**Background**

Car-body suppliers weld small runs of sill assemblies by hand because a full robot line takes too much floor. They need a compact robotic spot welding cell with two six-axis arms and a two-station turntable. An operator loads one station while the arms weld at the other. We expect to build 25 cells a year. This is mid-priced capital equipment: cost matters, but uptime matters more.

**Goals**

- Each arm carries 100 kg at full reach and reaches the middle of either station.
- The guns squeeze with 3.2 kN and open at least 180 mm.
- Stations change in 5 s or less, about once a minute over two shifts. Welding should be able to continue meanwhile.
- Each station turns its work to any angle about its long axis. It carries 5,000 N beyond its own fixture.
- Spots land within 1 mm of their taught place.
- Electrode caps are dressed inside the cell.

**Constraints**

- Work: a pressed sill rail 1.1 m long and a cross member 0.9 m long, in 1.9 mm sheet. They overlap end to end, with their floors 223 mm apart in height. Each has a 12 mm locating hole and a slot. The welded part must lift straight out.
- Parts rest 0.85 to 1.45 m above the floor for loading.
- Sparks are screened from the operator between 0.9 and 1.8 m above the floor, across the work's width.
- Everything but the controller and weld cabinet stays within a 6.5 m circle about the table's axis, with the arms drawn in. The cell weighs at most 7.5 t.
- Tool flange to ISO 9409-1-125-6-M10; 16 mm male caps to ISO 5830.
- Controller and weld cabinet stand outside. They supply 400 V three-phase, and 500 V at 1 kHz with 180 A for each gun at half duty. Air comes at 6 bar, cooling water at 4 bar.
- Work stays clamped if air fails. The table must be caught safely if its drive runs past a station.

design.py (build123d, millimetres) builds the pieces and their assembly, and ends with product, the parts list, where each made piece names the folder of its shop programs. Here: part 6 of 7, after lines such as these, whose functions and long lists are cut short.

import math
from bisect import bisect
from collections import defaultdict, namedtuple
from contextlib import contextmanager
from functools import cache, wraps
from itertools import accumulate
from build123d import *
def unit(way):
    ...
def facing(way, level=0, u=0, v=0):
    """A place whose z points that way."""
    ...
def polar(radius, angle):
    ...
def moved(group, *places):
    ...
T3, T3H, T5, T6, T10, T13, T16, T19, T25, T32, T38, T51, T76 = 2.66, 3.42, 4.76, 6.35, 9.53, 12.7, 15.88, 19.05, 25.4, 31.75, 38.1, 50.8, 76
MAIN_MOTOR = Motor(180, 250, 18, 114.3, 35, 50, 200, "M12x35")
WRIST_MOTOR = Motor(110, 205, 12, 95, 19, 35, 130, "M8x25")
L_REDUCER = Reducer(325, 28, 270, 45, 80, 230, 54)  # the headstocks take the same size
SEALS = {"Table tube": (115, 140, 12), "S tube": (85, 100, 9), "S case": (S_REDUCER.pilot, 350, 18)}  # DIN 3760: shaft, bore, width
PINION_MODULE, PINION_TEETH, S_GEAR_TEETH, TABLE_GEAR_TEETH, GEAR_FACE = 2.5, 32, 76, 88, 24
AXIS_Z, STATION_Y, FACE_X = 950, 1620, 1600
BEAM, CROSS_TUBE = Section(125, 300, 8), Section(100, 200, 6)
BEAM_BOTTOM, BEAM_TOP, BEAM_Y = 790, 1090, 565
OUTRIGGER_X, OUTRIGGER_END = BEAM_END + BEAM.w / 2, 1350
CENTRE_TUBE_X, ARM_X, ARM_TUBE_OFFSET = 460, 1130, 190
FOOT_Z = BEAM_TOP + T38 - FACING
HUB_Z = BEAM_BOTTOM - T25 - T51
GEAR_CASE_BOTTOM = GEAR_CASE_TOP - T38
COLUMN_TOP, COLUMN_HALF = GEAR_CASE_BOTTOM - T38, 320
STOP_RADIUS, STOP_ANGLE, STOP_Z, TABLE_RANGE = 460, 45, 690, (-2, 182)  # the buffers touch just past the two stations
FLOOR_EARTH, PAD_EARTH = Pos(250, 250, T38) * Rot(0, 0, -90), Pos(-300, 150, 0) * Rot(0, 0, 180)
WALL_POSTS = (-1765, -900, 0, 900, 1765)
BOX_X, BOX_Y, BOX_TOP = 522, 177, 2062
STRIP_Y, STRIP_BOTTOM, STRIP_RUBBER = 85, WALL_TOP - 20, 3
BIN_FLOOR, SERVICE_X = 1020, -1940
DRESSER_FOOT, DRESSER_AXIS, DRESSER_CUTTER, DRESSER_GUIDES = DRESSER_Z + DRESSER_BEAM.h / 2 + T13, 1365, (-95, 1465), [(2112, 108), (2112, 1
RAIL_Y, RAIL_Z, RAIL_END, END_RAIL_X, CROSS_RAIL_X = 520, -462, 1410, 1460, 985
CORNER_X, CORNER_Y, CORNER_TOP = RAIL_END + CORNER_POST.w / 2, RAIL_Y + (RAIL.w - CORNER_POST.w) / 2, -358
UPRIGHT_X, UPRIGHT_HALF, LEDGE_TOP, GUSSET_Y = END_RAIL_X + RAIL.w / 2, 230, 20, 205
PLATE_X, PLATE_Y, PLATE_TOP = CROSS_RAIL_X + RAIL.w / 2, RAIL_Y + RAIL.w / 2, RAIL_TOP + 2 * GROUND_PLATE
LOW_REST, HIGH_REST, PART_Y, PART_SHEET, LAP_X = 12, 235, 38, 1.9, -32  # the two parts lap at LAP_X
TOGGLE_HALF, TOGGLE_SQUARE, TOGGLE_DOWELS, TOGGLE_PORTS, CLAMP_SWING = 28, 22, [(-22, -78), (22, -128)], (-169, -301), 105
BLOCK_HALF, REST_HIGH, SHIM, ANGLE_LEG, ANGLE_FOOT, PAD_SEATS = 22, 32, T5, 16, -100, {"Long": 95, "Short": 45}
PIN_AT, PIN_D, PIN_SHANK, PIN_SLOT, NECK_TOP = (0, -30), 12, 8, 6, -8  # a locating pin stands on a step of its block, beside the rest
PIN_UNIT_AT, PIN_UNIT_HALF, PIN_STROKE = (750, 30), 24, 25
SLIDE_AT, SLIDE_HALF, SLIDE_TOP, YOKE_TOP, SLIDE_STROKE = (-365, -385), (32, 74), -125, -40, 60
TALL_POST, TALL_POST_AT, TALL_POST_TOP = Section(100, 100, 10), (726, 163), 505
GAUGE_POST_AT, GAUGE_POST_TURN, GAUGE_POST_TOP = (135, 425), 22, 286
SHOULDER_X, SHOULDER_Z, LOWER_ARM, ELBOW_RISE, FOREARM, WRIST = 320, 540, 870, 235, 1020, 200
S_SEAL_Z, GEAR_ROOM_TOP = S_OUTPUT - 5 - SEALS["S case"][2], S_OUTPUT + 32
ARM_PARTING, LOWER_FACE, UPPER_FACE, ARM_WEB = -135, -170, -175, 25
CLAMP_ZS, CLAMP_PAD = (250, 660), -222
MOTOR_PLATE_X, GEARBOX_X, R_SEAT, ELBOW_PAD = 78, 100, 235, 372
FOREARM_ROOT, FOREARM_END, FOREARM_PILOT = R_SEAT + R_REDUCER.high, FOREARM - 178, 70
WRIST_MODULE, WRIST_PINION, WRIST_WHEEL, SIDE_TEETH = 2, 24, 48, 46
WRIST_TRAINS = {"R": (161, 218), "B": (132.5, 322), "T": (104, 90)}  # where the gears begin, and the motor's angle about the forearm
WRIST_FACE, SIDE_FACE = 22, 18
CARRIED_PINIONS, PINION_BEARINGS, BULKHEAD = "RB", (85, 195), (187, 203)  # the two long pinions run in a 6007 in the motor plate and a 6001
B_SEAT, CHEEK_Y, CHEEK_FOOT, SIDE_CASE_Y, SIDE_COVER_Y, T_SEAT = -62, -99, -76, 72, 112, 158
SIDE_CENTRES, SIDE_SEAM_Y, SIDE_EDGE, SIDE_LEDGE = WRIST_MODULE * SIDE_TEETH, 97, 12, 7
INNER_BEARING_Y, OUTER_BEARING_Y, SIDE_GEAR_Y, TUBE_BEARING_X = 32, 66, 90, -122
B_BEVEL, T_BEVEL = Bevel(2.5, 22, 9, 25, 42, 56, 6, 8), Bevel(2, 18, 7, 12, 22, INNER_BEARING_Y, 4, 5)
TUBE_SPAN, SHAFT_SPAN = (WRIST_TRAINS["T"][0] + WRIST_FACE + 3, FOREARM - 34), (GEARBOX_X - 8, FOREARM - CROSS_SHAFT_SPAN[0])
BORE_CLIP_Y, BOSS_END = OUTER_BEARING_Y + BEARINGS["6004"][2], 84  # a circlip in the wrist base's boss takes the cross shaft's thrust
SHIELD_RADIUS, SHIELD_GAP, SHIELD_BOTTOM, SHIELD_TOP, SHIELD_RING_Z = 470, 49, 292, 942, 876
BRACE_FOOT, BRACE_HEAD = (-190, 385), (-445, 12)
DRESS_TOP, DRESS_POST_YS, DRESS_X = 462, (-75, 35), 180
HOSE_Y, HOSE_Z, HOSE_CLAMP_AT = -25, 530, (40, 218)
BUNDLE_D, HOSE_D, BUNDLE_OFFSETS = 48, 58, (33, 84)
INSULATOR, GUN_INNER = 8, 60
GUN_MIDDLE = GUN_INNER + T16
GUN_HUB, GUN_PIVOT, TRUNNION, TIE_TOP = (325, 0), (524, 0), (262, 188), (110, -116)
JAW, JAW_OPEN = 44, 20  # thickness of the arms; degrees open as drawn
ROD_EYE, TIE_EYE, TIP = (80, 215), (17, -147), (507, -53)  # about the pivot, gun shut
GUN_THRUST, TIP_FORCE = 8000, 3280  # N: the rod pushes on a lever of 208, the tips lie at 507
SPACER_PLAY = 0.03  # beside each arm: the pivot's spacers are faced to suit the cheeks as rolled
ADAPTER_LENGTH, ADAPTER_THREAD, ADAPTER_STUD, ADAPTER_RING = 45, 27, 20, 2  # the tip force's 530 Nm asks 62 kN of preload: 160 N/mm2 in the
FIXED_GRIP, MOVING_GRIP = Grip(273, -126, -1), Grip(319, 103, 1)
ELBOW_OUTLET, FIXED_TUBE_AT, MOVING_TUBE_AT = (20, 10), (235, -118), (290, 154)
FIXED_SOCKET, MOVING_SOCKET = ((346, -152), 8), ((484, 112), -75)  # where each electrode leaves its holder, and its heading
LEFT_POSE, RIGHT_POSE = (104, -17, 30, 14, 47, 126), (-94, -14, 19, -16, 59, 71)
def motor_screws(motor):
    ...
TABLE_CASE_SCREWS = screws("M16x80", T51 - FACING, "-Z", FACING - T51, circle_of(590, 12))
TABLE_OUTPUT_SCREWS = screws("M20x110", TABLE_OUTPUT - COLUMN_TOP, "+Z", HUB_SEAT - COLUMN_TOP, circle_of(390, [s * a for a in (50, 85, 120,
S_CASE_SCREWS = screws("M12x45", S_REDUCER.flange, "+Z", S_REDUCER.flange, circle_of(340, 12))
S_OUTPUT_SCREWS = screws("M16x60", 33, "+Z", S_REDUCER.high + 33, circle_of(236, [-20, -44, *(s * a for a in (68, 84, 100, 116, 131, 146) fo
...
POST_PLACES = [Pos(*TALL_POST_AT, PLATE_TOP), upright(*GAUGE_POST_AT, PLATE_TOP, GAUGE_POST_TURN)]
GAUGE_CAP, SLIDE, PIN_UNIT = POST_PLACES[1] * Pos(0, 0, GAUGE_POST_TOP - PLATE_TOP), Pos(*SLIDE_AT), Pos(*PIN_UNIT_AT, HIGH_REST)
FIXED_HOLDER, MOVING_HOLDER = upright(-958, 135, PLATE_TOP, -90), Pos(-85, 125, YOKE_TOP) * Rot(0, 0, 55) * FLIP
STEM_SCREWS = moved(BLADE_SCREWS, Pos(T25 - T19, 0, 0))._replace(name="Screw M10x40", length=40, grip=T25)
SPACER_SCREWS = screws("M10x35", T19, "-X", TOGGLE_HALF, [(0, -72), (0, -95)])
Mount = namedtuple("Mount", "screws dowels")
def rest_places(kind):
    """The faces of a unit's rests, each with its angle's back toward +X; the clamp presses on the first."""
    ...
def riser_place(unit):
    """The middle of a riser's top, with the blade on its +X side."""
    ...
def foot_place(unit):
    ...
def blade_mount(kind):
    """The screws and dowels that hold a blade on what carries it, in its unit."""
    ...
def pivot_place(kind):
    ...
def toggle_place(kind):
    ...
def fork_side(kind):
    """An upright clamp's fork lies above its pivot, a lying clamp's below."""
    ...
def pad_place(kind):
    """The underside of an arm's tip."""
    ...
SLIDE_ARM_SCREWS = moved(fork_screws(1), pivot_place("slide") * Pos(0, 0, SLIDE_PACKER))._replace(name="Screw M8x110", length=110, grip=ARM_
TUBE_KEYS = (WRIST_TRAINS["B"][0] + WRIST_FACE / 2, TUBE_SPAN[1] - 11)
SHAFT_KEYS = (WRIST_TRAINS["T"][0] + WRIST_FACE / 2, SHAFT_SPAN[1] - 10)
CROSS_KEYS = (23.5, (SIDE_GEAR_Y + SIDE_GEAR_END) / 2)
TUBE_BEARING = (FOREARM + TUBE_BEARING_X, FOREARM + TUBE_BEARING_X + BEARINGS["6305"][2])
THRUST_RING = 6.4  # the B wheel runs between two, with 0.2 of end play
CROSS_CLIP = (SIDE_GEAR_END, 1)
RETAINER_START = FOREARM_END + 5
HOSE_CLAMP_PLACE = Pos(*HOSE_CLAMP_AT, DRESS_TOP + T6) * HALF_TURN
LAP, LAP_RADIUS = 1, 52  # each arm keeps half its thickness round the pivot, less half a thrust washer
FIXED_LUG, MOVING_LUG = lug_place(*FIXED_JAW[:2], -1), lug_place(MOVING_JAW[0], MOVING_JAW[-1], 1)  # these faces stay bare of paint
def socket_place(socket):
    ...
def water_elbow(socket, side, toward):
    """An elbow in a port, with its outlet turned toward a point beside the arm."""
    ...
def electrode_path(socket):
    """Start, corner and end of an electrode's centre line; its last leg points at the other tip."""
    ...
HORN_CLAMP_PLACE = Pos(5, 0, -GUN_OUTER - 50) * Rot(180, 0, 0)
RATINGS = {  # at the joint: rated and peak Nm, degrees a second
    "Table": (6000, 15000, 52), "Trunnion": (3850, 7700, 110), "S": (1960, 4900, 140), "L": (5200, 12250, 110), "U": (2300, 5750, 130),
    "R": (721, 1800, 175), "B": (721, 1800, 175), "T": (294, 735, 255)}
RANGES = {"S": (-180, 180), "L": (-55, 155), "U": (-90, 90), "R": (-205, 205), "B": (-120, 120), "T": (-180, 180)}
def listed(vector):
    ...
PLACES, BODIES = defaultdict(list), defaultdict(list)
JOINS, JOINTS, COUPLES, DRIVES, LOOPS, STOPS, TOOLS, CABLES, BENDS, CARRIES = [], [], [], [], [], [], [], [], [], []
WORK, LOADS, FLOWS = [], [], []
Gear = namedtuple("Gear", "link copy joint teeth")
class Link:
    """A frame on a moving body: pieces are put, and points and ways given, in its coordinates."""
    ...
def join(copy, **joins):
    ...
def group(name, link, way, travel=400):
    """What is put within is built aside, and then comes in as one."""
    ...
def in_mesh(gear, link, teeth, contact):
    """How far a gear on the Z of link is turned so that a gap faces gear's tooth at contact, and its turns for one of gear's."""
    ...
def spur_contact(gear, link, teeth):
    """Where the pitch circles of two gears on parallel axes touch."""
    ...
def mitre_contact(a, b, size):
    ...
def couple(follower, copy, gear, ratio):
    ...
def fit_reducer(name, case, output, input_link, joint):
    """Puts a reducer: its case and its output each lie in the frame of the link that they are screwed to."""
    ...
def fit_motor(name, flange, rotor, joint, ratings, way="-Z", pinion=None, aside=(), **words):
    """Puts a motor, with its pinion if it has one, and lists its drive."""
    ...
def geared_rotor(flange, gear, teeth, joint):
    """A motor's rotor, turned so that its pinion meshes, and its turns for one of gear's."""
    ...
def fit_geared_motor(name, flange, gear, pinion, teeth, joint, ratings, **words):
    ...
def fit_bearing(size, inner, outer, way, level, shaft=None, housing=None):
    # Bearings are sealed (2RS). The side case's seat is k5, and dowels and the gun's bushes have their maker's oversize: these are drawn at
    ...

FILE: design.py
def build_pedestal(ground, table):
    left = ground * HALF_TURN  # the drive comes in from the left
    with group("pedestal", ground, "+Z"):
        floor = ground.put("Floor plate", "+Z")
        sides = [(ground * Rot(0, 0, a)).put("Column side", "+Z", weld=floor) for a in (0, 90, 180, 270)]
        for k, side in enumerate(sides):
            join(side, weld=sides[k - 1])
        for a, side in ((0, sides[1]), (180, sides[3])):
            for y in (-220, 220):
                (ground * Rot(0, 0, a)).put("Column rib", "+Z", Pos(0, y, 0), weld=[floor, side])
        top = left.put("Column top", "+Z", weld=sides)
        post = ground.put("Stop post", "+Z", STOP_POST, weld=top)
        left.put("Gear case", "+Z", weld=top)
        ground.put("Table tube seal", "+Z", Pos(0, 0, GEAR_CASE_BOTTOM - SEALS["Table tube"][2]), 60, press=top)
        left.grease(TABLE_PORTS)
        ground.put("Earth stud", [(0, 0, 250), (-250, 0, 0), (0, 400, 0)], FLOOR_EARTH)
        seat = left * TABLE_DRIVE
        centre = seat.hinge("table centre gear")
        with group("table reducer", seat, "-Z", 250):
            gear = Gear(centre, fit_reducer("Table", table * TABLE_DRIVE, seat, centre, table.body)[0], centre.body, TABLE_GEAR_TEETH)
            (table * TABLE_DRIVE * TABLE_VENT).put("Grease plug", "+Z", travel=10)
        seat.screw(TABLE_OUTPUT_SCREWS)
        flange = left * TABLE_MOTOR
        shaft, ratio = meshed("table pinion", flange, gear, PINION_TEETH, spur_contact(gear, flange, PINION_TEETH))
        rotor = (flange * SIDE_MOTOR).hinge("table rotor")
        with group("bevel gearbox", flange, [(0, 0, -80), (-285, 0, 0), (0, 0, -600)]):
            box = [flange.add("Bevel gearbox case"), shaft.add("Bevel gearbox output"), rotor.add("Bevel gearbox input")]
            flange.step(box, "-Z")
            couple(shaft.body, shaft.put("Main pinion", "+Z", press=box[1]), gear, ratio)
        flange.screw(motor_screws(MAIN_MOTOR))
        COUPLES.append({"follows": rotor.body, "drive": shaft.body, "ratio": 1, "between": [box[2], box[1]], "unit": True})
        for a in (0, 90, 180, 270):
            side = ground * Rot(0, 0, a)
            if a in CONNECTORS:
                with group(f"connector plate {a}", side, "-Y"):
                    side.put("Socket plate", "-Y")
                    side.step([side.add(kind, facing("-Y", -COLUMN_HALF - T3, *at)) for kind, at in zip(CONNECTORS[a], SOCKETS)], "-Y", 40)
                    side.step([side.add("Socket nut", facing("+Y", -COLUMN_HALF, *at)) for at in SOCKETS], "+Y", 40)
            else:
                side.put("Drive cover" if a == DRIVE_SIDE else "Hatch", "-Y")
            side.screw(HATCH_SCREWS)
        join(box[2], press=fit_motor("Main motor", flange * SIDE_MOTOR, rotor, table.body, RATINGS["Table"]))
    return post


def station_frames(link):
    """The frames of a station's headstock and tailstock."""
    return link * HALF_TURN * TAIL_END, link * TAIL_END


STATION = Pos(0, -STATION_Y, AXIS_Z)
ARM_BASE = Pos(ARM_X, 0, FOOT_Z)


def weld_frame(table, halves):
    with group("frame", table, "+Z"):
        floor = table.put("Table plate", "+Z")
        table.put("Hub plate", "-Z", weld=floor)
        dogs, buffers = [table * dog_place(end, side) for end, side in zip(TABLE_RANGE, (1, -1))], []
        for dog in dogs:
            dog.put("Stop dog", "-Z", weld=floor)
        pads, beams = [], [half.put("Long beam", "+Z", Pos(0, -BEAM_Y, 0), weld=floor) for half in halves]
        outriggers = []
        for half in halves:
            centre = half.put("Centre tube", "+Z", Pos(CENTRE_TUBE_X, 0, 0), 350, weld=beams + [floor])
            tubes = [half.put("Arm tube", "+Z", Pos(ARM_X + dx, 0, 0), 350, weld=beams) for dx in (-ARM_TUBE_OFFSET, ARM_TUBE_OFFSET)]
            pads.append(half.put("Arm pad", "+Z", ARM_BASE, weld=tubes))
            outriggers.append(half.put("Outrigger", "+X", Pos(OUTRIGGER_X, 0, 0), weld=beams))
            post = half.put("Centre post", "+Z", weld=centre)
            half.put("Strip holder", "+X", travel=100, weld=post)
            beam = half.add("Dresser beam")
            join(beam, weld=half.put("Dresser post", "+Z", weld=outriggers[-1]))
            half.step([beam], "+Z")
            half.put("Dresser pad", "+Z", weld=beam)
            half.put("Bin hanger", "+X", weld=beam)
        table.put("Service plate", "-Z", weld=beam)
        for k, half in enumerate(halves):
            head, tail = station_frames(half * STATION)
            head.put("Headstock plate", "-X", weld=outriggers[1 - k])
            tail.put("Tailstock plate", "+X", weld=outriggers[k])
            sill = half.put("Sill", "+Z", weld=beams[k])
            posts = [half.put("Wall post", "+Z", Pos(x, 0, 0), weld=sill) for x in WALL_POSTS]
            half.put("Wall rail", "+Z", weld=posts)
        for half, outrigger in zip(halves, outriggers):
            side = half * Pos(OUTRIGGER_X, 0, 0)
            for at in OUTRIGGER_EYES:
                side.put("Eye pad", "+Z", at, 30, weld=outrigger)
                side.put("Eye bolt", "+Z", at * Pos(0, 0, T19) * Rot(0, 0, 60), 30)
            side.step([side.add("Grommet", Pos(0, y, BEAM_TOP)) for y in TAIL_PORTS + HEAD_PORTS], "+Z", 15)
            half.put("Post edge strip", "-X", Pos(BOX_X - T5, 0, 0), 12)
            side.step([side.add("Chain eye", seat * Pos(0, 0, -CHAIN_SCREWS.grip)) for seat in CHAIN_SCREWS.seats], "+Z", 20)
            side.screw(CHAIN_SCREWS)
            ends = [side.on(*seat.position - Vector(0, 0, 2), way=way) for seat, way in zip(CHAIN_SCREWS.seats, ("-X", "+X"))]
            cable(4, "zinc steel", ends[0], side.on(-BEAM.w / 2 - 8, -1040, BEAM_TOP - 45, way="-Y"), ends[1])
        for half, pad, dog in zip(halves, pads, dogs):
            (half * ARM_BASE).dowel(FOOT_DOWELS, pad)
            buffers.append((dog * BUFFER_PLACE).put("Stop buffer", "+Z", travel=180))
            (dog * BUFFER_PLACE).screw(BUFFER_SCREWS)
    (table * TABLE_DRIVE).screw(TABLE_CASE_SCREWS)
    return buffers


def fit_cylinder(link, name, parts, stroke, newtons, way, **words):
    """An air cylinder that is drawn run out along Z; the second of its parts moves."""
    rod = link.hinge(name, kind="slide", range=[-stroke, 0], **words)
    copies = [(rod if k == 1 else link).add(part) for k, part in enumerate(parts)]
    link.step(copies, way, 100)
    DRIVES.append({"joint": name, "by": copies[:2], "rated": newtons, "peak": newtons, "speed": 200, "brake": False})
    STOPS.extend({"joint": name, "at": end, "between": copies[1::-1]} for end in (-stroke, 0))
    return rod


def fit_unit(here, title, unit, stand, way):
    """A blade with its rests and its clamp is built on the bench, then dowelled and screwed to its stand. Gives the unit's frame on the fork."""
    kind, size, fork = unit.kind, KINDS[unit.kind], None
    here.dowel(blade_mount(kind).dowels, stand)
    with group(f"{title} unit", here, way, 60):
        carrier = here.put(f"{kind.title()} blade", "+Z")
        if kind == "slide":
            carrier = here.put("Rest spacer", "+X")
            here.screw(SPACER_SCREWS)
        for place in rest_places(kind):
            rest = here * place
            rest.dowel(ANGLE_DOWELS, carrier)
            with group(f"rest {len(PLACES['Rest angle']) + 1}", rest, "-X", 40):
                block = rest.put("Pin block" if unit.pinned else "Rest block", "+Z")
                if unit.pinned:
                    rest.put("Locating pin", "+Z", Pos(*PIN_AT), 20, press=block)
                rest.put("Shim pack", "-Z", Pos(0, 0, -REST_HIGH), 20)
                rest.put("Rest angle", "-Z", travel=20)
                rest.screw(REST_SCREWS)
            rest.screw(ANGLE_SCREWS)
        if size.pivot:
            toggle, swing = here * toggle_place(kind), here.hinge(title, "-X", pivot_place(kind), range=[0, CLAMP_SWING])
            copies = [toggle.add("Clamp head" if size.hand > 0 else "Left clamp head"), swing.add("Straight clamp shaft" if size.tilt else "Clamp shaft"), toggle.add("Clamp cylinder")]
            here.step(copies, (-size.hand, 0, 0), 60)
            toggle.screw(toggle_screws(size.hand))
            DRIVES.append({"joint": swing.body, "by": copies[:2], "rated": 380, "peak": 420, "speed": 120, "brake": False})
            fork = Link(swing.body, here.place)
    here.screw(blade_mount(kind).screws)
    return fork

def fit_riser(cradle, unit):
    """Gives what the unit's blade is screwed to."""
    top = cradle * riser_place(unit)
    riser = top.put(f"{unit.riser} riser", "+Z", weld=cradle.put("Riser foot", "+Z", foot_place(unit)))
    if unit.kind != "flat":
        return riser
    stem = top.put("Stem", "+X", travel=40)
    top.screw(STEM_SCREWS)
    top.dowel(BLADE_DOWELS, riser)
    return stem


def fit_post(foot, name, kind):
    """The tall post with its pin cylinder, or the gauge post. Gives what the unit's blade is screwed to."""
    post_name, cap_name, top = ("Tall post", "Post cap", TALL_POST_TOP) if kind == "top" else ("Gauge post", "Gauge plate", GAUGE_POST_TOP)
    sole = foot.put("Post foot", "+Z")
    post = foot.put(post_name, "+Z", weld=sole)
    for side in (foot, foot * HALF_TURN):
        side.put("Post flare", "+Y", travel=80, weld=[sole, post])
    cap = foot.put(cap_name, "+Z", Pos(0, 0, top - PLATE_TOP), weld=post)
    if kind != "top":
        return cap
    pin = foot * (POST_PLACES[0].inverse() * PIN_UNIT)
    pin.put("Pin unit spacer", "-Y", travel=40)
    fit_cylinder(pin, f"{name} pin", ("Pin cylinder head", "Pin cylinder rod", "Pin cylinder barrel"), PIN_STROKE, 750, "-Y")
    pin.screw(PIN_UNIT_SCREWS)
    return post


def fit_slide(slide, name):
    """The lift that draws the rail's main pin, with its rest and its clamp. Gives the carriage and its bridge."""
    sole = slide.put("Slide foot", "+Z")
    stand = slide.put("Slide stand", "+Z", weld=sole)
    for y in (-42, 42):
        slide.put("Slide rib", "-X", Pos(0, y, 0), 60, weld=[sole, stand])
    yoke = fit_cylinder(slide, f"{name} slide", ("Slide cylinder", "Slide yoke"), SLIDE_STROKE, 750, "+X", after={f"{name} clamp {UNITS.index(UNIT_OF['slide']) + 1}": CLAMP_SWING})
    slide.screw(SLIDE_SCREWS)
    with group(f"{name} bridge", yoke, "+Z", 200):
        bridge = yoke.put("Slide bridge", "+Z")
        fit_conduit_holder(yoke * MOVING_HOLDER)
    yoke.screw(YOKE_SCREWS)
    return yoke.body, bridge


def fit_conduit_holder(seat):
    seat.put("Conduit holder", "+Z", travel=30)
    seat.screw(HOLDER_SCREWS)


def build_fixture(cradle, name, pads):
    """The plate with its units, and the two parts that it holds. Dowels locate every step from the cradle to the rests' angles."""
    bed, forks = cradle.put("Fixture plate", "+Z", travel=500), []
    for end, pad in zip((cradle, cradle * HALF_TURN), pads):
        end.dowel(PLATE_DOWEL, pad)
    cradle.screw(moved(PLATE_SCREWS, Pos(), HALF_TURN))
    fit_conduit_holder(cradle * FIXED_HOLDER)
    for k in FITTING_ORDER:
        unit, body = UNITS[k - 1], cradle.body
        with group(f"{name} stand {k}", cradle, "+Z", 900):
            if unit.riser:
                foot, fixing, stand = cradle * foot_place(unit), Mount(RISER_SCREWS, RISER_DOWELS), fit_riser(cradle, unit)
            elif unit.kind == "slide":
                foot, fixing = cradle * SLIDE, Mount(SLIDE_FOOT_SCREWS, SLIDE_FOOT_DOWELS)
                body, stand = fit_slide(foot, name)
            else:
                foot, fixing = cradle * POST_PLACES[unit.kind == "gauge"], Mount(POST_SCREWS, POST_DOWELS)
                stand = fit_post(foot, name, unit.kind)
            way = tuple(Plane(blade_mount(unit.kind).screws.seats[0]).z_dir)
            forks.append((fit_unit(Link(body, cradle.place * unit.place), f"{name} clamp {k}", unit, stand, way), unit.kind))
        for seat in fixing.screws.seats:
            foot.screw(fixing.screws._replace(seats=[seat]), lift=270 * (fixing.screws is POST_SCREWS))
        for seat in fixing.dowels.seats:
            foot.dowel(fixing.dowels._replace(seats=[seat]), bed)
    for part, levels in (("Rail workpiece", [LOW_REST]), ("Cross workpiece", [HIGH_REST, UNIT_OF["top"].place.position.Z])):
        blocks = [f"{block}-{k}" for block in ("Rest block", "Pin block") for k, place in enumerate(PLACES[block], 1) for level in levels if abs(place.position.Z - AXIS_Z - level) < 0.01]
        cradle.put(part, "+Z", travel=700, rests=[block for block in blocks if block in BODIES[cradle.body]])
    for fork, kind in forks:
        if fork:
            fit_clamp_arm(fork, kind)


def fit_clamp_arm(fork, kind):
    tip = fork * pad_place(kind)
    if kind == "slide":
        fork.put("Arm packer", "+Z", travel=200)
    with group(f"{fork.body} arm", fork, "+X" if KINDS[kind].tilt else "+Z", 150):
        tip.put(f"{KINDS[kind].pad} pressure pad", "+Z", Pos(0, 0, -PAD_SEATS[KINDS[kind].pad]))
        tip.put("Shim pack", "+Z", travel=20)
        fork.put(f"{kind.title()} clamp arm", "+Z", travel=150)
        tip.screw(PAD_SCREWS)
    fork.screw(SLIDE_ARM_SCREWS if kind == "slide" else moved(fork_screws(fork_side(kind)), pivot_place(kind)))


def build_cradle(cradle, name):
    with group(f"{name} cradle", cradle, "+Z", 900):
        rails = [cradle.put("Front rail", "+Z")]
        crosses = [cradle.put("Cross rail", "+Z", Pos(x, 0, 0), weld=rails) for x in (-CROSS_RAIL_X, 0, CROSS_RAIL_X)]
        rails.append(cradle.put("Back rail", "+Y", weld=crosses))
        caps, pads = [], []
        for k, end in enumerate((cradle, cradle * HALF_TURN)):
            pads.append(end.put("Plate pad", "+Z", weld=rails[k]))
            posts = []
            for side in (-1, 1):
                at = Pos(CORNER_X, side * CORNER_Y, 0)
                posts.append(end.put("Corner post", "+X", at, weld=rails[(side > 0) != k]))
                end.put("Corner cap", "+Z", at, weld=posts[-1])
                caps.append(end * at)
            rail = end.put("End rail", "+X", Pos(END_RAIL_X, 0, 0), weld=posts)
            upright = end.put("Upright", "+X", weld=rail)
            for y in (-GUSSET_Y, GUSSET_Y):
                end.put("Gusset", "-X", Pos(0, y, 0), 100, weld=[rail, upright])
            end.put("Hanger", "+Z", weld=upright)
            cradle.put("Box tray", "-Z", VALVE_BOX_PLACES[1 - k] * Rot(0, 0, 180 * k), weld=[rail, crosses[2 - 2 * k]])
        for cap in caps:
            cap.put("Eye bolt", "+Z", Pos(0, 0, CORNER_TOP + T16), 30)
        for place in COVER_PLACES + [BULKHEAD_PLACE]:
            (cradle * place).put("Bulkhead plate" if place is BULKHEAD_PLACE else "Rail cover", "-Y", travel=30)
        cradle.screw(moved(COVER_SCREWS, *COVER_PLACES, BULKHEAD_PLACE))
        for fitting, port in zip(("Air fork", "Signal socket", "Air fork"), BULKHEAD_PORTS):
            (cradle * BULKHEAD_PLACE * port).put(fitting, "+Z", travel=15)
        for place in VALVE_BOX_PLACES:
            box = cradle * place
            box.step([box.add(part) for part in ("Valve box", "Valve box lid", "Valve box lock", "Valve terminal")], "+Z", 600)
            box.screw(VALVE_BOX_SCREWS)
        build_fixture(cradle, name, pads)
    cradle.screw(moved(HANGER_SCREWS, Pos(), HALF_TURN))


def build_station(half, name):
    station = half * STATION
    cradle = station.hinge(f"{name} trunnion", "+X", range=[-180, 180])
    (head, tail), (drive, idle) = station_frames(station), station_frames(cradle)
    rotor = head.hinge(f"{name} trunnion rotor")
    gear, _ = fit_reducer("Trunnion", head, drive, rotor, cradle.body)
    head.screw(L_CASE_SCREWS, "+Y", 150)
    head.put("Guard ring", [(0, 0, 150), (0, 900, 0)])
    head.screw(RING_SCREWS, "+Y", 150)
    head.put("Motor adapter", "-Z")
    head.screw(ADAPTER_SCREWS)
    (head * TRUNNION_DRIVE).grease(L_PORTS)
    join(gear, press=fit_motor("Trunnion motor", head * TRUNNION_DRIVE, rotor * TRUNNION_DRIVE, cradle.body, RATINGS["Trunnion"]))
    bearing = [tail.add("Tail bearing housing"), idle.add("Tail bearing insert")]
    tail.step(bearing, "+Z")
    tail.screw(TAIL_BEARING_SCREWS, "+Y", 150)
    idle.put("Tail spindle", "+Z")
    rotary = [tail.add("Rotary joint case"), idle.add("Rotary joint rotor")]
    tail.step(rotary, "-Z")
    tail.screw(ROTARY_JOINT_SCREWS)
    hood = tail * HOOD_PLACE
    with group(f"{name} hood", tail, "-Z", 250):
        hood.put("Hood", "+Z")
        hood.screw(HOOD_CLIP_SCREWS)
        for seat in HOOD_CLIP_SCREWS.seats:
            (hood * seat * Pos(0, 0, -HOOD_CLIP_SCREWS.grip) * FLIP).put("Nut M6", "+Z", travel=12)
    tail.screw(HOOD_SCREWS)
    for part, place, held_by in (("Position switch", SWITCH_PLACES[name], SWITCH_SCREWS), ("Earth brush", ON_PLATE, BRUSH_SCREWS)):
        (tail * place).put(part, "+Z")
        (tail * place).screw(held_by)
    tail.put("Earth stud", "+Z", TAIL_EARTH, 20)
    for end, side in ((drive, cradle * HALF_TURN), (idle, cradle)):
        with group(f"{name} faceplate {len(PLACES['Faceplate']) + 1}", end, "+Z"):
            end.put("Faceplate", "+Z")
            ledge = side.put("Ledge", "-X")
            for x in LEDGE_DOWELS:
                end.put("Dowel 16", "-Z", Pos(x, 0, L_REDUCER.high), 80, press=ledge)
            end.screw(LEDGE_SCREWS)
            for y in HANGER_DOWELS:
                side.put("Dowel 16", "+Z", Pos(HANGER_X, y, LEDGE_TOP - T38), 80, press=ledge)
        end.screw(FACEPLATE_SCREWS, "+Y", 150)
    build_cradle(cradle, name)
    CARRIES.append({"on": [f"Fixture plate-{len(PLACES['Fixture plate'])}"], "newtons": 5000})
    return head, tail, cradle


def build_gun(tool, name):
    pivot, trunnion = Pos(*GUN_PIVOT), Pos(*TRUNNION)
    jaw = tool.hinge(f"{name} jaw", at=pivot, turned_by=Rot(0, 0, JAW_OPEN), range=[-JAW_OPEN, 5])
    aim = rod_eye(JAW_OPEN) - Vector(*TRUNNION)
    body = tool.hinge(f"{name} actuator", at=trunnion, turned_by=Rot(0, 0, math.degrees(math.atan2(aim.Y, aim.X))), range=[-8, 8])
    rod = body.hinge(f"{name} gun", "X", kind="slide", range=[round(s, 2) for s in STROKE])
    LOOPS.append({"between": [rod.body, jaw.body], "at": listed(jaw.point(*ROD_EYE, 0)), "axis": listed(tool.way("Z"))})
    tool.put("Insulating plate", "+X", travel=40)
    adapter = tool.put("Gun adapter", "+X", travel=40)
    for seat in SLEEVE_SEATS:  # they keep weld current out of the wrist
        sleeve = tool.put("Insulating sleeve", "+X", seat, 25)
    join(sleeve, glue=adapter)  # the screws' heads hold the other six; the dowel's is set in epoxy
    tool.screw(TOOL_SCREWS)
    with group(f"{name} gun", tool, [(35, 0, 0), (0, 0, 900)]):
        fixed, across = tool * pivot, Pos(0, 0, -GUN_INNER - GUN_MIDDLE)
        tool.step([tool.add("Weld transformer"), tool.add("Water manifold")], "+Z")
        for pad in TRANSFORMER_LUGS:
            fit_lug(tool * pad)
        cheeks = [tool.put("Gun cheek", "-Z", across)]
        tool.screw(TRANSFORMER_SCREWS._replace(seats=both_sides(TRANSFORMER_SCREWS).seats[2:]))
        fixed.put("Pivot spacer", "+Z", Pos(0, 0, -GUN_INNER))
        with group(f"{name} fixed arm", fixed, "+Z"):
            arm = fixed.put("Fixed gun arm", "+Z")
            fixed.put("Tie pin", "+Z", Pos(*TIE_EYE), press=arm)
            fit_lug(fixed * FIXED_LUG)
            caps = [fit_electrode(fixed, arm, "Fixed", FIXED_GRIP, FIXED_SOCKET, FIXED_TUBE_AT)]
        fixed.put("Thrust washer", "+Z", Pos(0, 0, 0.05 - LAP))
        with group(f"{name} moving arm", fixed, "+Z"):
            arm = jaw.put("Moving gun arm", "+Z")
            jaw.put("Pivot bush", "+Z", Pos(0, 0, LAP), press=arm)
            fit_lug(jaw * MOVING_LUG)
            for flip in (Pos(), FLIP):  # with the pivot's bush, washer and spacer, they insulate the moving arm
                (jaw * Pos(*ROD_EYE) * flip).put("Eye bush", "+Z", Pos(0, 0, JAW / 2), 30, press=arm)
            caps.append(fit_electrode(jaw, arm, "Moving", MOVING_GRIP, MOVING_SOCKET, MOVING_TUBE_AT))
            copies = [body.add("Actuator body"), rod.add("Actuator rod"), body.add("Actuator encoder")]
            body.step(copies, "-X", 100)
            rod.put("Dowel 16", "+Z", Pos(rod_length(JAW_OPEN), 0, -JAW / 2 - 13), 90, press=copies[1])
        DRIVES.append({"joint": rod.body, "by": copies[:2], "rated": GUN_THRUST, "peak": GUN_THRUST, "speed": 310, "brake": True})
        STOPS.extend({"joint": rod.body, "at": round(end, 2), "between": pair[::-1]} for end, pair in zip(STROKE, (copies[:2], caps)))
        WORK.append({"drive": rod.body, "by": "motor", "out": jaw.body, "travel": JAW_OPEN + 5, "newtons": 3200 * TIP[0], "rated": GUN_THRUST})
        LOADS.extend({"on": cap, "newtons": TIP_FORCE, "way": listed(side.way(way)), "at": listed(side.point(*TIP, 0))} for cap, side, way in zip(caps, (fixed, jaw), ("-Y", "+Y")))
        fixed.put("Pivot spacer", "+Z", Pos(0, 0, JAW / 2 + SPACER_PLAY))
        cheeks.append(tool.put("Gun cheek", "+Z"))
        tool.screw(TRANSFORMER_SCREWS)
        fixed.put("Pivot pin", "+Z")
        fixed.put("Pivot cap", "-Z", Pos(0, 0, -GUN_MIDDLE - 8))
        fixed.screw(PIVOT_SCREWS)
        tie = Vector(*GUN_PIVOT) + Vector(*TIE_EYE) - Vector(*TIE_TOP)
        for side, cheek, flip in (("+Z", cheeks[1], Pos()), ("-Z", cheeks[0], FLIP)):
            (tool * trunnion * flip).put("Trunnion bush", "+Z", Pos(0, 0, GUN_MIDDLE), 30, press=cheek)
            (tool * flip).screw(CHEEK_PLUG_SCREWS)
            (tool * Pos(*GUN_HUB) * flip).put("Gun hub", "+Z", press=cheek)
            (tool * flip).put("Gun side plate" if side == "+Z" else "Gun horn plate", "+Z")
            (tool * flip).screw(GUN_HUB_SCREWS)
            top = tool * Pos(*TIE_TOP) * Rot(0, 0, math.degrees(math.atan2(tie.Y, tie.X))) * flip
            top.put("Tie spacer", "+Z", Pos(0, 0, GUN_MIDDLE))
            top.put("Tie rod", "+Z", Pos(0, 0, TIE_Z))
            (top * Pos(-TIE_TOP[0], -TIE_TOP[1])).screw(TIE_TOP_SCREWS)
            (fixed * Pos(*TIE_EYE) * flip).screw(TIE_END_SCREWS)
    tool.screw(both_sides(GUN_PLATE_SCREWS))
    with group(f"cable horn {len(PLACES['Cable horn']) + 1}", tool, "-Z"):
        tool.put("Cable horn", "-Z")
        clamp = tool * HORN_CLAMP_PLACE
        fit_hose_clamp(clamp, HORN_CLAMP_SCREWS)
        clamp.step([clamp.add("Nut M6", seat * Pos(0, 0, -HORN_CLAMP_SCREWS.grip) * FLIP) for seat in HORN_CLAMP_SCREWS.seats], "-Z", 15)
    tool.screw(HORN_SCREWS)
    return jaw, body


def fit_lug(pad):
    pad.put("Shunt lug", "+Z", travel=20)
    pad.screw(LUG_SCREWS)


def fit_electrode(link, arm, name, grip, socket, tube_at):
    """A holder with its electrode and its water fittings; gives the cap."""
    mouth, (_, corner, end) = link * socket_place(socket), electrode_path(socket)
    with group(f"holder {len(PLACES['Electrode cap']) + 1}", link, "+X", 80):
        link.put(f"{name} holder", "+Z", clamp=arm)
        mouth.put("Adapter O-ring", "+Z", Pos(0, 0, 0.39 * ADAPTER_RING), 10)
        adapter = mouth.put("Electrode adapter", "+Z", travel=24)
        ports = [link * water_elbow(socket, side, tube_at) for side in (1, -1)]
        for port in ports:
            port.put("Water elbow", "+Z", travel=14)
        electrode = link.add(f"{name} electrode")
        mouth.step([electrode], "+Z", 40)
        join(electrode, clamp=adapter)
        cap = (link * Plane(end, z_dir=end - corner).location).put("Electrode cap", "+Z", travel=20, press=electrode)
    link.screw(grip_screws(grip))
    FLOWS.append({"of": "water", "bar": 4, "bore": 4} | {word: listed(port.point(ELBOW_OUTLET[0] - 3, 0, ELBOW_OUTLET[1])) for word, port in zip(("in", "out"), ports)})
    return cap


def fit_hose_clamp(seat, held_by=HOSE_CLAMP_SCREWS):
    seat.step([seat.add("Hose clamp"), seat.add("Hose sleeve")], "+Z")
    seat.screw(held_by)


def fit_mitre(shaft, size):
    """A mitre gear slides onto its key, and a set screw holds it where it meshes."""
    copy = shaft.put("Large mitre gear" if size == B_BEVEL else "Small mitre gear", "-Z")
    shaft.put(f"Set screw M{size.screw}", "+Y", set_screw_place(size, size.bore / 2 + size.screw_length), 12)
    return copy


def fit_cross_shaft(shaft, carrier, housing):
    """A cross shaft goes in from +Z with its two bearings and its mitre gear."""
    with group(f"{shaft.body} cartridge", carrier, "+Z", 120):
        copy = shaft.put("Cross shaft", "+Z")
        fit_bearing("6004", shaft, carrier, "-Z", INNER_BEARING_Y, copy, housing)
        fit_bearing("6004", shaft, carrier, "+Z", OUTER_BEARING_Y, copy, housing)
        for middle in CROSS_KEYS:
            shaft.put("Key 4", "+X", Pos(0, 0, middle), 20)
        mitre = fit_mitre(shaft, T_BEVEL)
    return copy, mitre


def meshed(title, carrier, gear, teeth, contact):
    """A new shaft on the Z of carrier, turned so that its gear meshes, and its turns for one of gear's."""
    twist, ratio = in_mesh(gear, carrier, teeth, contact)
    return carrier.hinge(title, turned_by=twist), ratio


def fit_wrist_reducer(axis, name, carrier, moving, seat, apex, gear, size, case_screws):
    """A wrist reducer comes with a mitre gear on its input, which meshes with gear at apex."""
    at_apex = carrier * apex
    shaft, ratio = meshed(f"{name} {axis} input", at_apex, gear, size.teeth, mitre_contact(gear.link, at_apex, size))
    with group(f"{name} {axis} reducer", at_apex, "+Z"):
        _, output = fit_reducer(axis, carrier * seat, moving * seat, shaft * (apex.inverse() * seat), shaft.body.removesuffix(" input"))
        if axis == "T":  # pressed on the bench, with the output's back on the anvil
            (moving * seat).dowel(T_OUTPUT_DOWEL, output)
        mitre = fit_mitre(shaft, size)
    (carrier * seat).screw(case_screws)
    return Gear(shaft, mitre, shaft.body, size.teeth), ratio


def arm_joint(link, name, axis, about, at, angle):
    """One of an arm's six axes, with its range counted from the pose."""
    turn = Rot(*(unit(about) * angle))
    return link.hinge(f"{name} {axis}", about, at, turn, range=[end - angle for end in RANGES[axis]])


def build_wrist(unrolled, forearm, name, pose):
    """Wrist base, shafts and fork. Each train is phased from its shaft in the forearm."""
    centre, at_apex = forearm * Pos(FOREARM, 0, 0), Pos(0, 0, FOREARM) * FLIP
    bend = arm_joint(centre, name, "B", "Y", Pos(), pose[4])
    tool = arm_joint(bend, name, "T", "X", Pos(WRIST, 0, 0), pose[5])
    bore = Link(forearm.body, unrolled.place * facing("+X"))
    tube, shaft = bore.hinge(f"{name} bend tube"), (unrolled * facing("+X")).hinge(f"{name} twist shaft")
    base = centre.put("Wrist base", "+X")
    centre.grease(WRIST_BASE_PORTS)
    with group(f"{name} shafts", centre, "-X", 200):
        tube_copy = tube.put("Bend tube", "-Z")
        tube.put("Shaft bush", "+Z", Pos(0, 0, TUBE_SPAN[1]), press=tube_copy)
        tube.put("Shaft bush", "-Z", Pos(0, 0, TUBE_SPAN[0]) * FLIP, press=tube_copy)
        tube.put("Shaft collar", "+Z", Pos(0, 0, TUBE_BEARING[0]), 120, clamp=tube_copy)
        (tube * Pos(0, 0, TUBE_BEARING[0])).screw(COLLAR_SCREW)
        fit_bearing("6305", tube, bore, "+Z", TUBE_BEARING[0], housing=base)
        tube.put("Mitre spacer", "+Z", Pos(0, 0, TUBE_BEARING[1]), 100)
        tube.put("Key 8", "+X", Pos(0, 0, TUBE_KEYS[1]), 20)
        large = Gear(tube * at_apex, fit_mitre(tube * at_apex, B_BEVEL), tube.body, B_BEVEL.teeth)
        with group(f"{name} twist shaft", shaft, "+Z", 950):
            shaft_copy = shaft.put("Twist shaft", "+Z")
            shaft.put("Key 4", "+X", Pos(0, 0, SHAFT_KEYS[1]), 20)
            small = Gear(shaft * at_apex, fit_mitre(shaft * at_apex, T_BEVEL), shaft.body, T_BEVEL.teeth)
    bore.put("Bearing retainer", "-Z", Pos(0, 0, RETAINER_START), 850)
    # Twist: a mitre pair on the bend axis, a spur pair in the side case, a mitre pair under the reducer
    first_seat, second_seat = centre * facing("+Y"), bend * facing("+Y", 0, SIDE_CENTRES)
    first, ratio = meshed(f"{name} cross shaft", bend * facing("+Y"), small, T_BEVEL.teeth, mitre_contact(small.link, first_seat, T_BEVEL))
    first_copy, mitre = fit_cross_shaft(first, first_seat, base)
    first_seat.put("Circlip 42", "+Z", Pos(0, 0, BORE_CLIP_Y), 40, snap=base)
    couple(shaft.body, small.copy, Gear(first, mitre, first.body, T_BEVEL.teeth), -1 / ratio)
    # Bend: one mitre pair into the reducer
    gear, ratio = fit_wrist_reducer("B", name, centre, bend, B_DRIVE, facing("-Y"), large, B_BEVEL, B_CASE_SCREWS)
    couple(tube.body, large.copy, gear, -1 / ratio)
    bend.put("Wrist cheek", "-Y")
    (bend * B_DRIVE).screw(B_OUTPUT_SCREWS)
    spur = Gear(first, None, first.body, SIDE_TEETH)
    second, spur_ratio = meshed(f"{name} side shaft", second_seat, spur, SIDE_TEETH, spur_contact(spur, second_seat, SIDE_TEETH))
    with group(f"{name} fork", bend, "+X", 200):
        housing = bend.put("Wrist housing", "+X")
        bend.grease(WRIST_HOUSING_PORTS)
        second_copy, mitre = fit_cross_shaft(second, second_seat, housing)
        driver = Gear(second, mitre, second.body, T_BEVEL.teeth)
        gear, ratio = fit_wrist_reducer("T", name, bend, tool * Pos(-WRIST, 0, 0), T_DRIVE, facing("+X", SIDE_CENTRES), driver, T_BEVEL, T_CASE_SCREWS)
        couple(second.body, mitre, gear, 1 / ratio)
    bend.dowel(CHEEK_DOWELS, housing)
    bend.screw(CHEEK_SCREWS)
    rings = fit_bearing("6811", first_seat, bend * facing("+Y"), "+Z", SIDE_CASE_Y, base)
    bend.put("Side case", "+Y", travel=60, press=rings[1])
    wheels = [side.put("Side gear", "+Z", travel=40) for side in (first, second)]
    for side, copy in ((first, first_copy), (second, second_copy)):
        side.circlip(12, CROSS_CLIP, copy, "+Z", 10)
    couple(first.body, wheels[0], Gear(second, wheels[1], second.body, SIDE_TEETH), 1 / spur_ratio)
    bend.put("Side cover", "+Y", travel=30)
    bend.screw(SIDE_CASE_SCREWS)
    bend.screw(SIDE_COVER_SCREWS)
    bend.grease(SIDE_PORTS)
    flange = tool.put("Tool flange", "+X", travel=40)
    (tool * Pos(-WRIST, 0, 0) * T_DRIVE).screw(T_OUTPUT_SCREWS)
    tool.put("Dowel 10", "+X", facing("+X", -14, *TOOL_DOWEL), 40, press=flange)
    TOOLS.append({"on": flange, "at": listed(tool.point(0, 0, 0)), "payload_kg": 100})
    return bend, tool, {"B": (tube, tube_copy), "T": (shaft, shaft_copy)}


def fit_joint_drive(axis, case, output, motor, case_screws):
    """A reducer with its motor in line behind it."""
    joint = (case if axis == "U" else output).body
    rotor = case.hinge(f"{joint} rotor")
    gear, _ = fit_reducer(axis, case, output, rotor, joint)
    case.screw(case_screws, "+Y", 150)
    motor.grease(U_PORTS if axis == "U" else L_PORTS)
    join(gear, press=fit_motor("Shoulder motor" if axis == "L" else "Main motor", motor, rotor * (case.place.inverse() * motor.place), joint, RATINGS[axis], aside=("+Y", 380)))


def fit_wheel(axis, shaft, copy):
    """It slides onto its key: the T wheel between two circlips, the B wheel between two thrust rings."""
    start = WRIST_TRAINS[axis][0]

    def retain(level, side):
        if axis == "T":
            shaft.circlip(12, (level, side), copy, "-Z", 80)
        else:
            shaft.put("Thrust ring", "-Z", Pos(0, 0, min(level, level + side * THRUST_RING)), 80)

    retain(start + WRIST_FACE, 1)
    shaft.put("Key 4" if axis == "T" else "Key 8", [(8, 0, 0), (0, 0, -120)], Pos(0, 0, start + WRIST_FACE / 2))
    wheel = shaft.put(f"{axis} wheel", "-Z", Pos(0, 0, start), 120)
    retain(start, -1)
    return wheel


def build_upper_arm(elbow, casting, name, pose):
    """Forearm, wrist, and the three wrist motors with their spur pairs."""
    unrolled = elbow * ROLL
    forearm = arm_joint(unrolled, name, "R", "X", Pos(), pose[3])
    seat = unrolled * R_DRIVE
    tube = seat.hinge(f"{name} R input")
    flanges = {axis: unrolled * place for axis, place in WRIST_MOTORS.items()}
    for axis in CARRIED_PINIONS:
        fit_bearing("6001", Link(f"{name} {axis} rotor", flanges[axis].place), flanges[axis], "+Z", PINION_BEARINGS[1] - MOTOR_PLATE_X, housing=casting)
    with group(f"{name} R reducer", seat, "+Z"):
        copy, _ = fit_reducer("R", seat, forearm * R_DRIVE, tube, forearm.body)
        wheels = {"R": Gear(tube, tube.put("R wheel", "-Z", Pos(0, 0, WRIST_TRAINS["R"][0] - R_SEAT), press=copy), tube.body, WRIST_WHEEL)}
        tube.put("Tube bush", "-Z", Pos(0, 0, WRIST_TRAINS["R"][0] - R_SEAT), 30, press=copy)  # it steadies the bend tube beside its wheel
    seat.screw(R_CASE_SCREWS)
    bore = Link(forearm.body, unrolled.place * facing("+X"))
    with group(f"{name} forearm", forearm, "+X", 100):
        barrel = forearm.put("Forearm", "+X")
        fit_bearing("6005", Link(f"{name} bend tube", bore.place), bore, "-Z", FOREARM_ROOT - 5, housing=barrel)
        (forearm * Pos(FOREARM, 0, 0)).dowel(WRIST_DOWEL, barrel)
    (forearm * R_DRIVE).screw(R_OUTPUT_SCREWS)
    with group(f"{name} wrist", forearm, "+X", 800):
        bend, tool, shafts = build_wrist(unrolled, forearm, name, pose)
    (forearm * Pos(FOREARM, 0, 0)).screw(WRIST_SCREWS, "Y", run=600)
    # The three stages go in from behind, the deepest first
    rotors = {}
    for axis in "RBT":
        if axis in shafts:
            shaft, copy = shafts[axis]
            wheels[axis] = Gear(shaft, fit_wheel(axis, shaft, copy), shaft.body, WRIST_WHEEL)
        if axis in CARRIED_PINIONS:
            rotors[axis], ratio = geared_rotor(flanges[axis], wheels[axis], WRIST_PINION, f"{name} {axis}")
            couple(rotors[axis].body, rotors[axis].put(f"{axis} pinion", "-Z", travel=140), wheels[axis], ratio)
    unrolled.dowel(MOTOR_PLATE_DOWELS, casting)
    with group(f"{name} motor plate", unrolled, [(-20, 0, 0), (0, 0, 400)]):
        cover = unrolled.put("Motor plate", "-X")
        fit_bearing("6001", shafts["T"][0], unrolled * facing("+X"), "+Z", SHAFT_SPAN[0], housing=cover)
        for axis, rotor in rotors.items():
            fit_bearing("6007", rotor, flanges[axis], "+Z", PINION_BEARINGS[0] - MOTOR_PLATE_X, housing=cover)
    unrolled.screw(MOTOR_PLATE_SCREWS)
    unrolled.grease(ELBOW_PORTS)
    # The wrist is a differential: the B motor turns with R as well, the T motor with R and B. Each rotor follows one joint only
    fit_motor("Wrist motor", flanges["R"], rotors["R"], forearm.body, RATINGS["R"])
    fit_motor("Wrist motor", flanges["B"], rotors["B"], bend.body, RATINGS["B"], **{"with": forearm.body})
    fit_geared_motor("Wrist motor", flanges["T"], wheels["T"], "T pinion", WRIST_PINION, tool.body, RATINGS["T"], **{"with": bend.body})
    return forearm, bend, tool

def build_shield(swivel, name):
    with group(f"{name} shield", swivel, [(0, 0, 45), (-1000, 0, 0)]):
        carrier = swivel.put("Shield carrier", "+Z")
        shield = swivel.put("Shield", "+Z", travel=700, weld=carrier)
        braces = []
        for side in (1, -1):
            (x, y), (to_x, to_y) = [(u, side * v) for u, v in (BRACE_FOOT, BRACE_HEAD)]
            swivel.put("Shield lip", "+Z", Rot(0, 0, side * (SHIELD_GAP + 1)), 650, weld=shield)
            braces.append(swivel.put("Shield brace", "+Z", Pos(x, y) * Rot(0, 0, math.degrees(math.atan2(to_y - y, to_x - x))), 650, weld=carrier))
        swivel.put("Shield ring", "+Z", weld=[shield, *braces])
    swivel.screw(CARRIER_SCREWS)


def fit_dress_pack(lower, elbow):
    for at, cover, cover_screws in ((Pos(), "Shoulder cover", LOWER_COVER_SCREWS), (ELBOW, "Elbow cover", UPPER_COVER_SCREWS)):
        (lower * at).put(cover, "-Y", travel=30)
        (lower * at).screw(cover_screws)
    lower.put("Cable spool", "-Y", facing("-Y", LOWER_FACE - T13, *SPOOL_AT), 30)
    lower.screw(SPOOL_SCREWS)
    elbow.put("Bundle bracket", "-Y", travel=30)
    elbow.screw(OUTRIDER_SCREWS)
    for seat in (*[lower * Pos(0, CLAMP_PAD, z) for z in CLAMP_ZS], elbow * OUTRIDER_PLACE):
        seat.put("Twin clamp", "-Y", travel=30)
        seat.screw(TWIN_CLAMP_SCREWS)
    elbow.step([(elbow * OUTRIDER_PLACE).add("Nut M6", seat * Pos(0, 0, -TWIN_CLAMP_SCREWS.grip - T5) * FLIP) for seat in TWIN_CLAMP_SCREWS.seats], [(0, 10, 0), (0, 0, -60)])
    for y in DRESS_POST_YS:
        elbow.put("Dress post", "+Z", Pos(0, y, 0), 30)
    elbow.put("Dress plate", "+Z", travel=30)
    elbow.screw(DRESS_SCREWS)
    elbow.put("Hose retractor", "+Z", travel=30)
    elbow.screw(RETRACTOR_SCREWS)
    fit_hose_clamp(elbow * HOSE_CLAMP_PLACE)


def build_junction_box(base):
    base.put("Earth stud", "+Z", PAD_EARTH, 20)
    with group(f"junction tray {len(PLACES['Junction tray']) + 1}", base, "+Z"):
        base.put("Connector panel", "-X", weld=base.put("Junction tray", "+Z"))
        base.put("Tray edge strip", "+X", Pos(JUNCTION_FRONT - JUNCTION_SHEET, 0, 0), 10)
        for parts, at in zip(ARM_CONNECTORS, ARM_SOCKETS):
            base.step([base.add(part, facing("-X", JUNCTION_BACK, *at)) for part in parts], "-X", 40)
        base.step([base.add("Socket nut", facing("+X", JUNCTION_BACK + JUNCTION_SHEET, *at)) for at in ARM_SOCKETS], "+X", 40)
    base.screw(JUNCTION_SCREWS)
    board = base * Pos(*BOARD_AT, JUNCTION_SHEET)
    board.step([board.add("Board pillar", Pos(*p)) for p in BOARD_HOLES], "+Z", 20)
    board.put("Backup board", "+Z", Pos(0, 0, BOARD_LIFT))
    (board * Pos(0, 0, BOARD_LIFT)).screw(BOARD_SCREWS)
    base.step([base.add("Lid pillar", Pos(*p, JUNCTION_SHEET)) for p in PILLARS], "+Z", 20)
    base.put("Junction lid", "+Z")
    base.screw(LID_SCREWS)


Arm = namedtuple("Arm", "base swivel lower elbow forearm bend tool")


def build_arm(half, name, pose):
    base = half * ARM_BASE
    build_junction_box(base)
    swivel = arm_joint(base, name, "S", "Z", Pos(), pose[0])
    lower = arm_joint(swivel, name, "L", "Y", SHOULDER, pose[1])
    elbow = arm_joint(lower, name, "U", "Y", ELBOW, pose[2])
    seat, centre = base * S_DRIVE, (swivel * S_DRIVE).hinge(f"{name} S centre gear")
    with group(f"{name} base", base, "+Z", 500):
        base.put("Arm base", "+Z")
        gear = Gear(centre, fit_reducer("S", seat, swivel * S_DRIVE, centre, swivel.body)[0], centre.body, S_GEAR_TEETH)
        seat.screw(S_CASE_SCREWS)
    base.screw(FOOT_SCREWS)
    with group(f"{name} swivel", swivel, "+Z"):
        casting = swivel.put("Swivel body", "+Z")
        swivel.put("S tube seal", "-Z", Pos(0, 0, GEAR_ROOM_TOP + SEALS["S tube"][2]) * FLIP, 90, press=casting)
        swivel.put("S case seal", "-Z", Pos(0, 0, S_SEAL_Z), 40, press=casting)
        swivel.grease(S_PORTS)
    (swivel * S_DRIVE).screw(S_OUTPUT_SCREWS)
    fit_geared_motor("Main motor", swivel * S_MOTOR, gear, "Main pinion", PINION_TEETH, swivel.body, RATINGS["S"])
    fit_joint_drive("L", swivel * SHOULDER * L_DRIVE, lower * L_DRIVE, swivel * L_MOTOR, L_CASE_SCREWS)
    lower.put("Lower arm", "-Y")
    (lower * L_DRIVE).screw(L_OUTPUT_SCREWS)
    with group(f"{name} elbow", elbow, "+Y", 200):
        casting = elbow.put("Elbow", "+Z")
        fit_joint_drive("U", elbow * U_DRIVE, lower * ELBOW * U_DRIVE, elbow * U_MOTOR, U_CASE_SCREWS)
    (lower * ELBOW * U_DRIVE).screw(U_OUTPUT_SCREWS)
    forearm, bend, tool = build_upper_arm(elbow, casting, name, pose)
    fit_dress_pack(lower, elbow)
    build_shield(swivel, name)
    return Arm(base, swivel, lower, elbow, forearm, bend, tool)


def fit_screens(half):
    """One long wall, and one side of the centre box."""
    half.put("Wall panel", "-Y", travel=60)
    half.screw(WALL_SCREWS)
    half.put("Centre panel", "+Z", travel=650)
    half.screw(PANEL_SCREWS)
    half.screw(DECK_SCREWS)


def fit_wipers(half, arm):
    """The shoulder's motor stands out of the shield, and brushes the rubber on its side of the swivel's range aside."""
    motor = [copy for copy in BODIES[arm.swivel.body] if copy.startswith(("Shoulder motor brake", "Shoulder motor encoder"))]
    for side in (half, half * Pos(0, 0, STRIP_BOTTOM + BOX_TOP) * FLIP):
        wiper = side.put("Shield wiper", "-Y", travel=20)
        side.put("Wiper bar", "-Y", travel=20)
        side.screw(STRIP_SCREWS)
    BENDS.extend([wiper, copy] for copy in motor)


def fit_dresser(half):
    parts = [half.add(part) for part in ("Dresser bracket", "Tip dresser", "Dresser motor", "Dresser grille", "Dresser sensor", "Dresser nozzle")]
    half.step(parts + [half.add("Dresser guide", Pos(*at)) for at in DRESSER_GUIDES], "+Z")
    half.screw(DRESSER_SCREWS)
    half.put("Chip bin", "+X", BIN_PLACE)
    half.screw(moved(BIN_SCREWS, BIN_PLACE))


def build_cell():
    ground = Link("pedestal")
    table = ground.hinge("table", range=list(TABLE_RANGE))
    halves = [table, table * HALF_TURN]
    post = build_pedestal(ground, table)
    buffers = weld_frame(table, halves)
    STOPS.extend({"joint": table.body, "at": end, "between": [buffer, post]} for end, buffer in zip(TABLE_RANGE, buffers))
    for half in halves:
        fit_dresser(half)
    for parts, held_by in ((("Air service unit", "Filter bowl", "Air gauge", "Pressure switch"), SERVICE_SCREWS), (("Dump valve",), DUMP_VALVE_SCREWS)):
        table.step([table.add(part, Pos(SERVICE_X, 0, 0)) for part in parts], "-Y")
        table.screw(moved(held_by, Pos(SERVICE_X, 0, 0)))
    arms = [build_arm(half, name, pose) for half, name, pose in zip(halves, ("right", "left"), (RIGHT_POSE, LEFT_POSE))]
    for half, arm in zip(halves, arms):
        fit_wipers(half, arm)
        fit_screens(half)
    stations = [build_station(half, name) for half, name in zip(halves, ("front", "rear"))]
    guns = [build_gun(arm.tool, name) for arm, name in zip(arms, ("right", "left"))]
    lay_cables(ground, halves, arms, guns, stations)


# ---------------------------------------------------------------- cables and hoses
# The robot controller and the weld cabinet stand outside the cell, with the main switch of 160 A, a breaker for each rail, the air shut-off
# valve and the water's flow switches. Their cables and hoses end at the two connector plates on the pedestal.
# Rails:  400 V three-phase from the controller's servo amplifiers, one for each motor, sized for its peak: 48 A for L, 40 A for table, S and U,
#           32 A for a trunnion, 14 A for R, B, T and a gun. Cores of 2.5 and 1.5 mm2 carry the rated current, and the peak for the seconds
#           that the amplifiers allow; each lead has its motor's earth and brake pair, a gun's lead its encoder pairs too.
#         24 V 30 A from the controller: 17 brakes (1 A each, one switched output each), switches, transformer thermostats, and to each cradle
#           a logic and a valve branch, each fused at 4 A and carried by two slip rings a pole.
#         5 V 3 A from the amplifiers for the encoders; 3.3 V from the cell on each arm's backup board while the controller is off.
#         500 V 1 kHz from the weld inverter, not from the mains: 180 A for each gun at half duty, in 35 mm2 with earth and thermostat pair.
#           The transformer gives 11 V DC through the shunts, arms, holders and electrodes.
#         400 V 2 A from the dresser contactors. Air at 6 bar; water at 6 l/min for each gun.
# Earth:  35 mm2 from its own socket to a stud in the pedestal, and on to a stud on each arm pad. From the welded frame, 35 mm2 and a
#         brush on the tail's faceplate earth each cradle, so that stray weld current passes no bearing and no slip ring.
# Power plate: 1 and 2 the servo looms of the arms, 3 and 4 their weld cables, 5 the positioner's loom (trunnions, dressers, fieldbus), 6 the table's motor.
# Media plate: 1 to 4 water to and from the guns, 5 air, 6 earth.
# The valve terminals drive ten clamps, the slide and the pin cylinder of each fixture. Their end switches, the position switches and the pressure switch are fieldbus inputs.
# The emergency stop and the guards are two channels in the controller: they open the drive contactors, drop all brakes and block the inverters.
# They also cut the valve branches, and each drops one coil of the dump valve, which vents all clamp air; a clamp that is shut stays locked past centre.
BLACK_CABLE, GREY_CABLE, GREY_WRAP, RED_HOSE = "black rubber", "#9a9ea3 rubber", "#8c8e92 fabric", "#5e2a33 plastic"
BLUE_TUBE, RED_LEAD, GREEN_HOSE, PINK_HOSE = "#3c8ee6 plastic", "#c4372a plastic", "#3fbf8f plastic", "#e0607e plastic"
EARTH_LEAD = "#9cbf2a plastic"
LOOM_D, WELD_D, POWER_D, SIGNAL_D, EARTH_D, WATER_D, AIR_MAIN_D, AIR_D, SHUNT_D = 30, 24, 12, 8, 12, 12, 12, 6, 14
LOOM_BRANCH = (-10, -30, 375)  # on the swivel body, where the leads of S and L leave the loom


def cable(d, finish, *points):
    CABLES.append({"d": d, "finish": finish, "through": list(points)})


def plugs(flange, motor):
    """For a motor's power and encoder leads: the diameter, and the last two points, which go straight into the socket."""
    winding, brake, back = motor_zones(motor)
    faces = ((POWER_D, 0.5 * motor.frame + 14, (winding + brake) / 2), (SIGNAL_D, 0.36 * motor.frame + 14, (brake + back) / 2))
    return [(d, [flange.on(0, -0.5 * motor.frame - 34, z, way="+Y"), flange.on(0, -y, z, way="+Y")]) for d, y, z in faces]


def feed(flange, motor, link, *points, step=(0, 0, 13)):
    """A motor's two leads: they branch at the first point of link, and run side by side through the others."""
    for k, (d, plug) in enumerate(plugs(flange, motor)):
        cable(d, BLACK_CABLE, link.on(*points[0]), *[link.on(*(Vector(p) + Vector(step) * k)) for p in points[1:]], *plug)


def from_socket(ground, plate, socket):
    x, z = SOCKETS[socket]
    return [(ground * Rot(0, 0, plate)).on(x, y, z, way="+Y") for y in (15 - COLUMN_HALF, -200)]


def up_the_bore(ground, half, lane):
    """Through the table's cable tube; lane is a place in it, on that half of the table."""
    u, v, _ = half.point(*lane, 0)
    return [ground.on(u, v, COLUMN_TOP - 20, way="+Z"), half.on(*lane, HUB_Z + 60, way="+Z")]


def lay_arm_cables(ground, half, side, arm, gun):
    base, swivel, lower, elbow, tool = arm.base, arm.swivel, arm.lower, arm.elbow, arm.tool
    starts = [swivel.on(27 - 34 * k, -95 - 30 * k, 395 + 22 * k, way=(0.3, -1, 0)) for k in range(2)]  # of the two wrapped bundles
    for at, (plate, socket, d, finish, lane, (y, z), bore, bundle) in zip(ARM_SOCKETS, (
            (POWER_SIDE, side, LOOM_D, BLACK_CABLE, (21, -21), (-26, 55), (17, -4), 0), (POWER_SIDE, side + 2, WELD_D, GREY_CABLE, (21, 21), (8, 55), (-17, -4), 1),
            (MEDIA_SIDE, side, WATER_D, GREEN_HOSE, (42, -6.5), (-26, 80), (8, 23), 1), (MEDIA_SIDE, side + 2, WATER_D, RED_LEAD, (42, 6.5), (-10, 80), (-8, 23), 1))):
        cable(d, finish, *from_socket(ground, plate, socket), *up_the_bore(ground, half, lane), half.on(170, 0.7 * at[0], 1065 + 0.8 * at[1]),
              *[half.on(x, 0.7 * at[0], FOOT_Z + 50 + 0.45 * at[1], way="+X") for x in (440, BOX_X + 3)], base.on(JUNCTION_BACK - (VALVE_LENGTH if d == WATER_D else PLUG_LENGTH), *at, way="+X"))
        cable(d, finish, base.on(JUNCTION_BACK + 20, *at, way="+X"), base.on(JUNCTION_FRONT - 10, y, z, way="+X"),
              base.on(-140, y, z, way="+X"), swivel.on(*bore, 145, way="+Z"), swivel.on(*bore, 320, way="+Z"), starts[bundle])
    lug = [(36, 0, 7), (70, 0, 12)]
    cable(EARTH_D, EARTH_LEAD, *[(ground * FLOOR_EARTH).on(*at, way="+X") for at in lug], ground.on(120, 60, 300), *up_the_bore(ground, half, (6.5, 42)), half.on(160, 200, 1110),
          half.on(420, 230, 1100, way="+X"), half.on(640, 200, 1145), *[(base * PAD_EARTH).on(*at, way="-X") for at in lug[::-1]])
    for k, offset in enumerate(BUNDLE_OFFSETS):
        y = CLAMP_PAD - offset
        top = [elbow.on(DRESS_X, -100, 417, way="+Y"), elbow.on(DRESS_X, 85, 417, way="+Y")] if k else [elbow.on(90, -190, 385, way=(-0.6, 1, 0.1)), elbow.on(20, -100, 400, way=(-0.6, 1, 0))]
        cable(BUNDLE_D, GREY_WRAP, starts[k], swivel.on(170 + 30 * k, y + 25, 362 + 5 * k), swivel.on(235 + 10 * k, y + 10, 430), lower.on(-150, y, 70, way=(-0.2, 0, 1)),
              *[lower.on(0, y, z, way="+Z") for z in (CLAMP_ZS[0] - 30, CLAMP_ZS[1] + 22)], lower.on(5, y - 12, LOWER_ARM + 10), (elbow * OUTRIDER_PLACE).on(0, -offset, 0, way="+Z"), *top)
    board = base * Pos(*BOARD_AT, JUNCTION_SHEET + BOARD_LIFT + BOARD[2])
    cable(4, RED_LEAD, board.on(*BOARD_PLUG, 8, way="+Z"), board.on(30, -20, 50), base.on(-265, 22, 82, way="+X"), base.on(-140, 15, 82, way="+X"),
          swivel.on(-4, -27, 145, way="+Z"), swivel.on(-4, -27, 320, way="+Z"), swivel.on(*LOOM_BRANCH))
    feed(swivel * S_MOTOR, MAIN_MOTOR, swivel, LOOM_BRANCH, (-25, 40, 440), (-35, 150, 490), (-100, 190, 515))
    feed(swivel * L_MOTOR, MAIN_MOTOR, swivel, LOOM_BRANCH, (-22, 10, 470), (0, 130, 450), (140, 250, 360), (270, 265, 355), step=(0, 14, 0))
    feed(elbow * U_MOTOR, MAIN_MOTOR, elbow, (DRESS_X, 85, 410), (DRESS_X, 190, 350), (150, 235, 100), (90, 235, -150), step=(0, 14, 0))
    for axis, points in (("T", [(20, -100, 400), (-30, -45, 440)]), ("R", [(20, -100, 400), (-30, -150, 340), (-60, -190, 250)]), ("B", [(20, -100, 400), (-10, 90, 410), (-60, 190, 260)])):
        feed(elbow * ROLL * WRIST_MOTORS[axis], WRIST_MOTOR, elbow, *points, step=(-13, 0, 0))
    clamp, horn = elbow * HOSE_CLAMP_PLACE, tool * HORN_CLAMP_PLACE
    for k, (d, finish) in enumerate(((WELD_D, BLACK_CABLE), (WATER_D, GREEN_HOSE), (WATER_D, BLACK_CABLE), (POWER_D, GREY_CABLE))):
        u, v = polar(13, 90 * k)
        cable(d, finish, elbow.on(DRESS_X + u, 85, 417 + v, way="+Y"), elbow.on(150 + 2 * u, 175 + 2 * v, 300), elbow.on(150 + 2 * u, 255 + 2 * v, 110 + 25 * k), elbow.on(235 + 2 * u, 245 + 2 * v, 330), clamp.on(-90, u, 60 + v, way="+X"))
    cable(HOSE_D, RED_HOSE, clamp.on(-95, 0, 60, way="+X"), clamp.on(35, 0, 60, way="+X"), elbow.on(-105, 95, 505, way="-Y"), elbow.on(50, HOSE_Y, HOSE_Z, way="+X"), elbow.on(525, HOSE_Y, HOSE_Z, way="+X"),
          elbow.on(*HOSE_LOOPS[side]), horn.on(-75, 0, 60, way="+X"), horn.on(45, 0, 60, way="+X"))
    lay_gun_cables(tool, *gun)


HOSE_LOOPS = ((930, 215, 400), (900, 150, 430))  # where each red hose floats, from its elbow
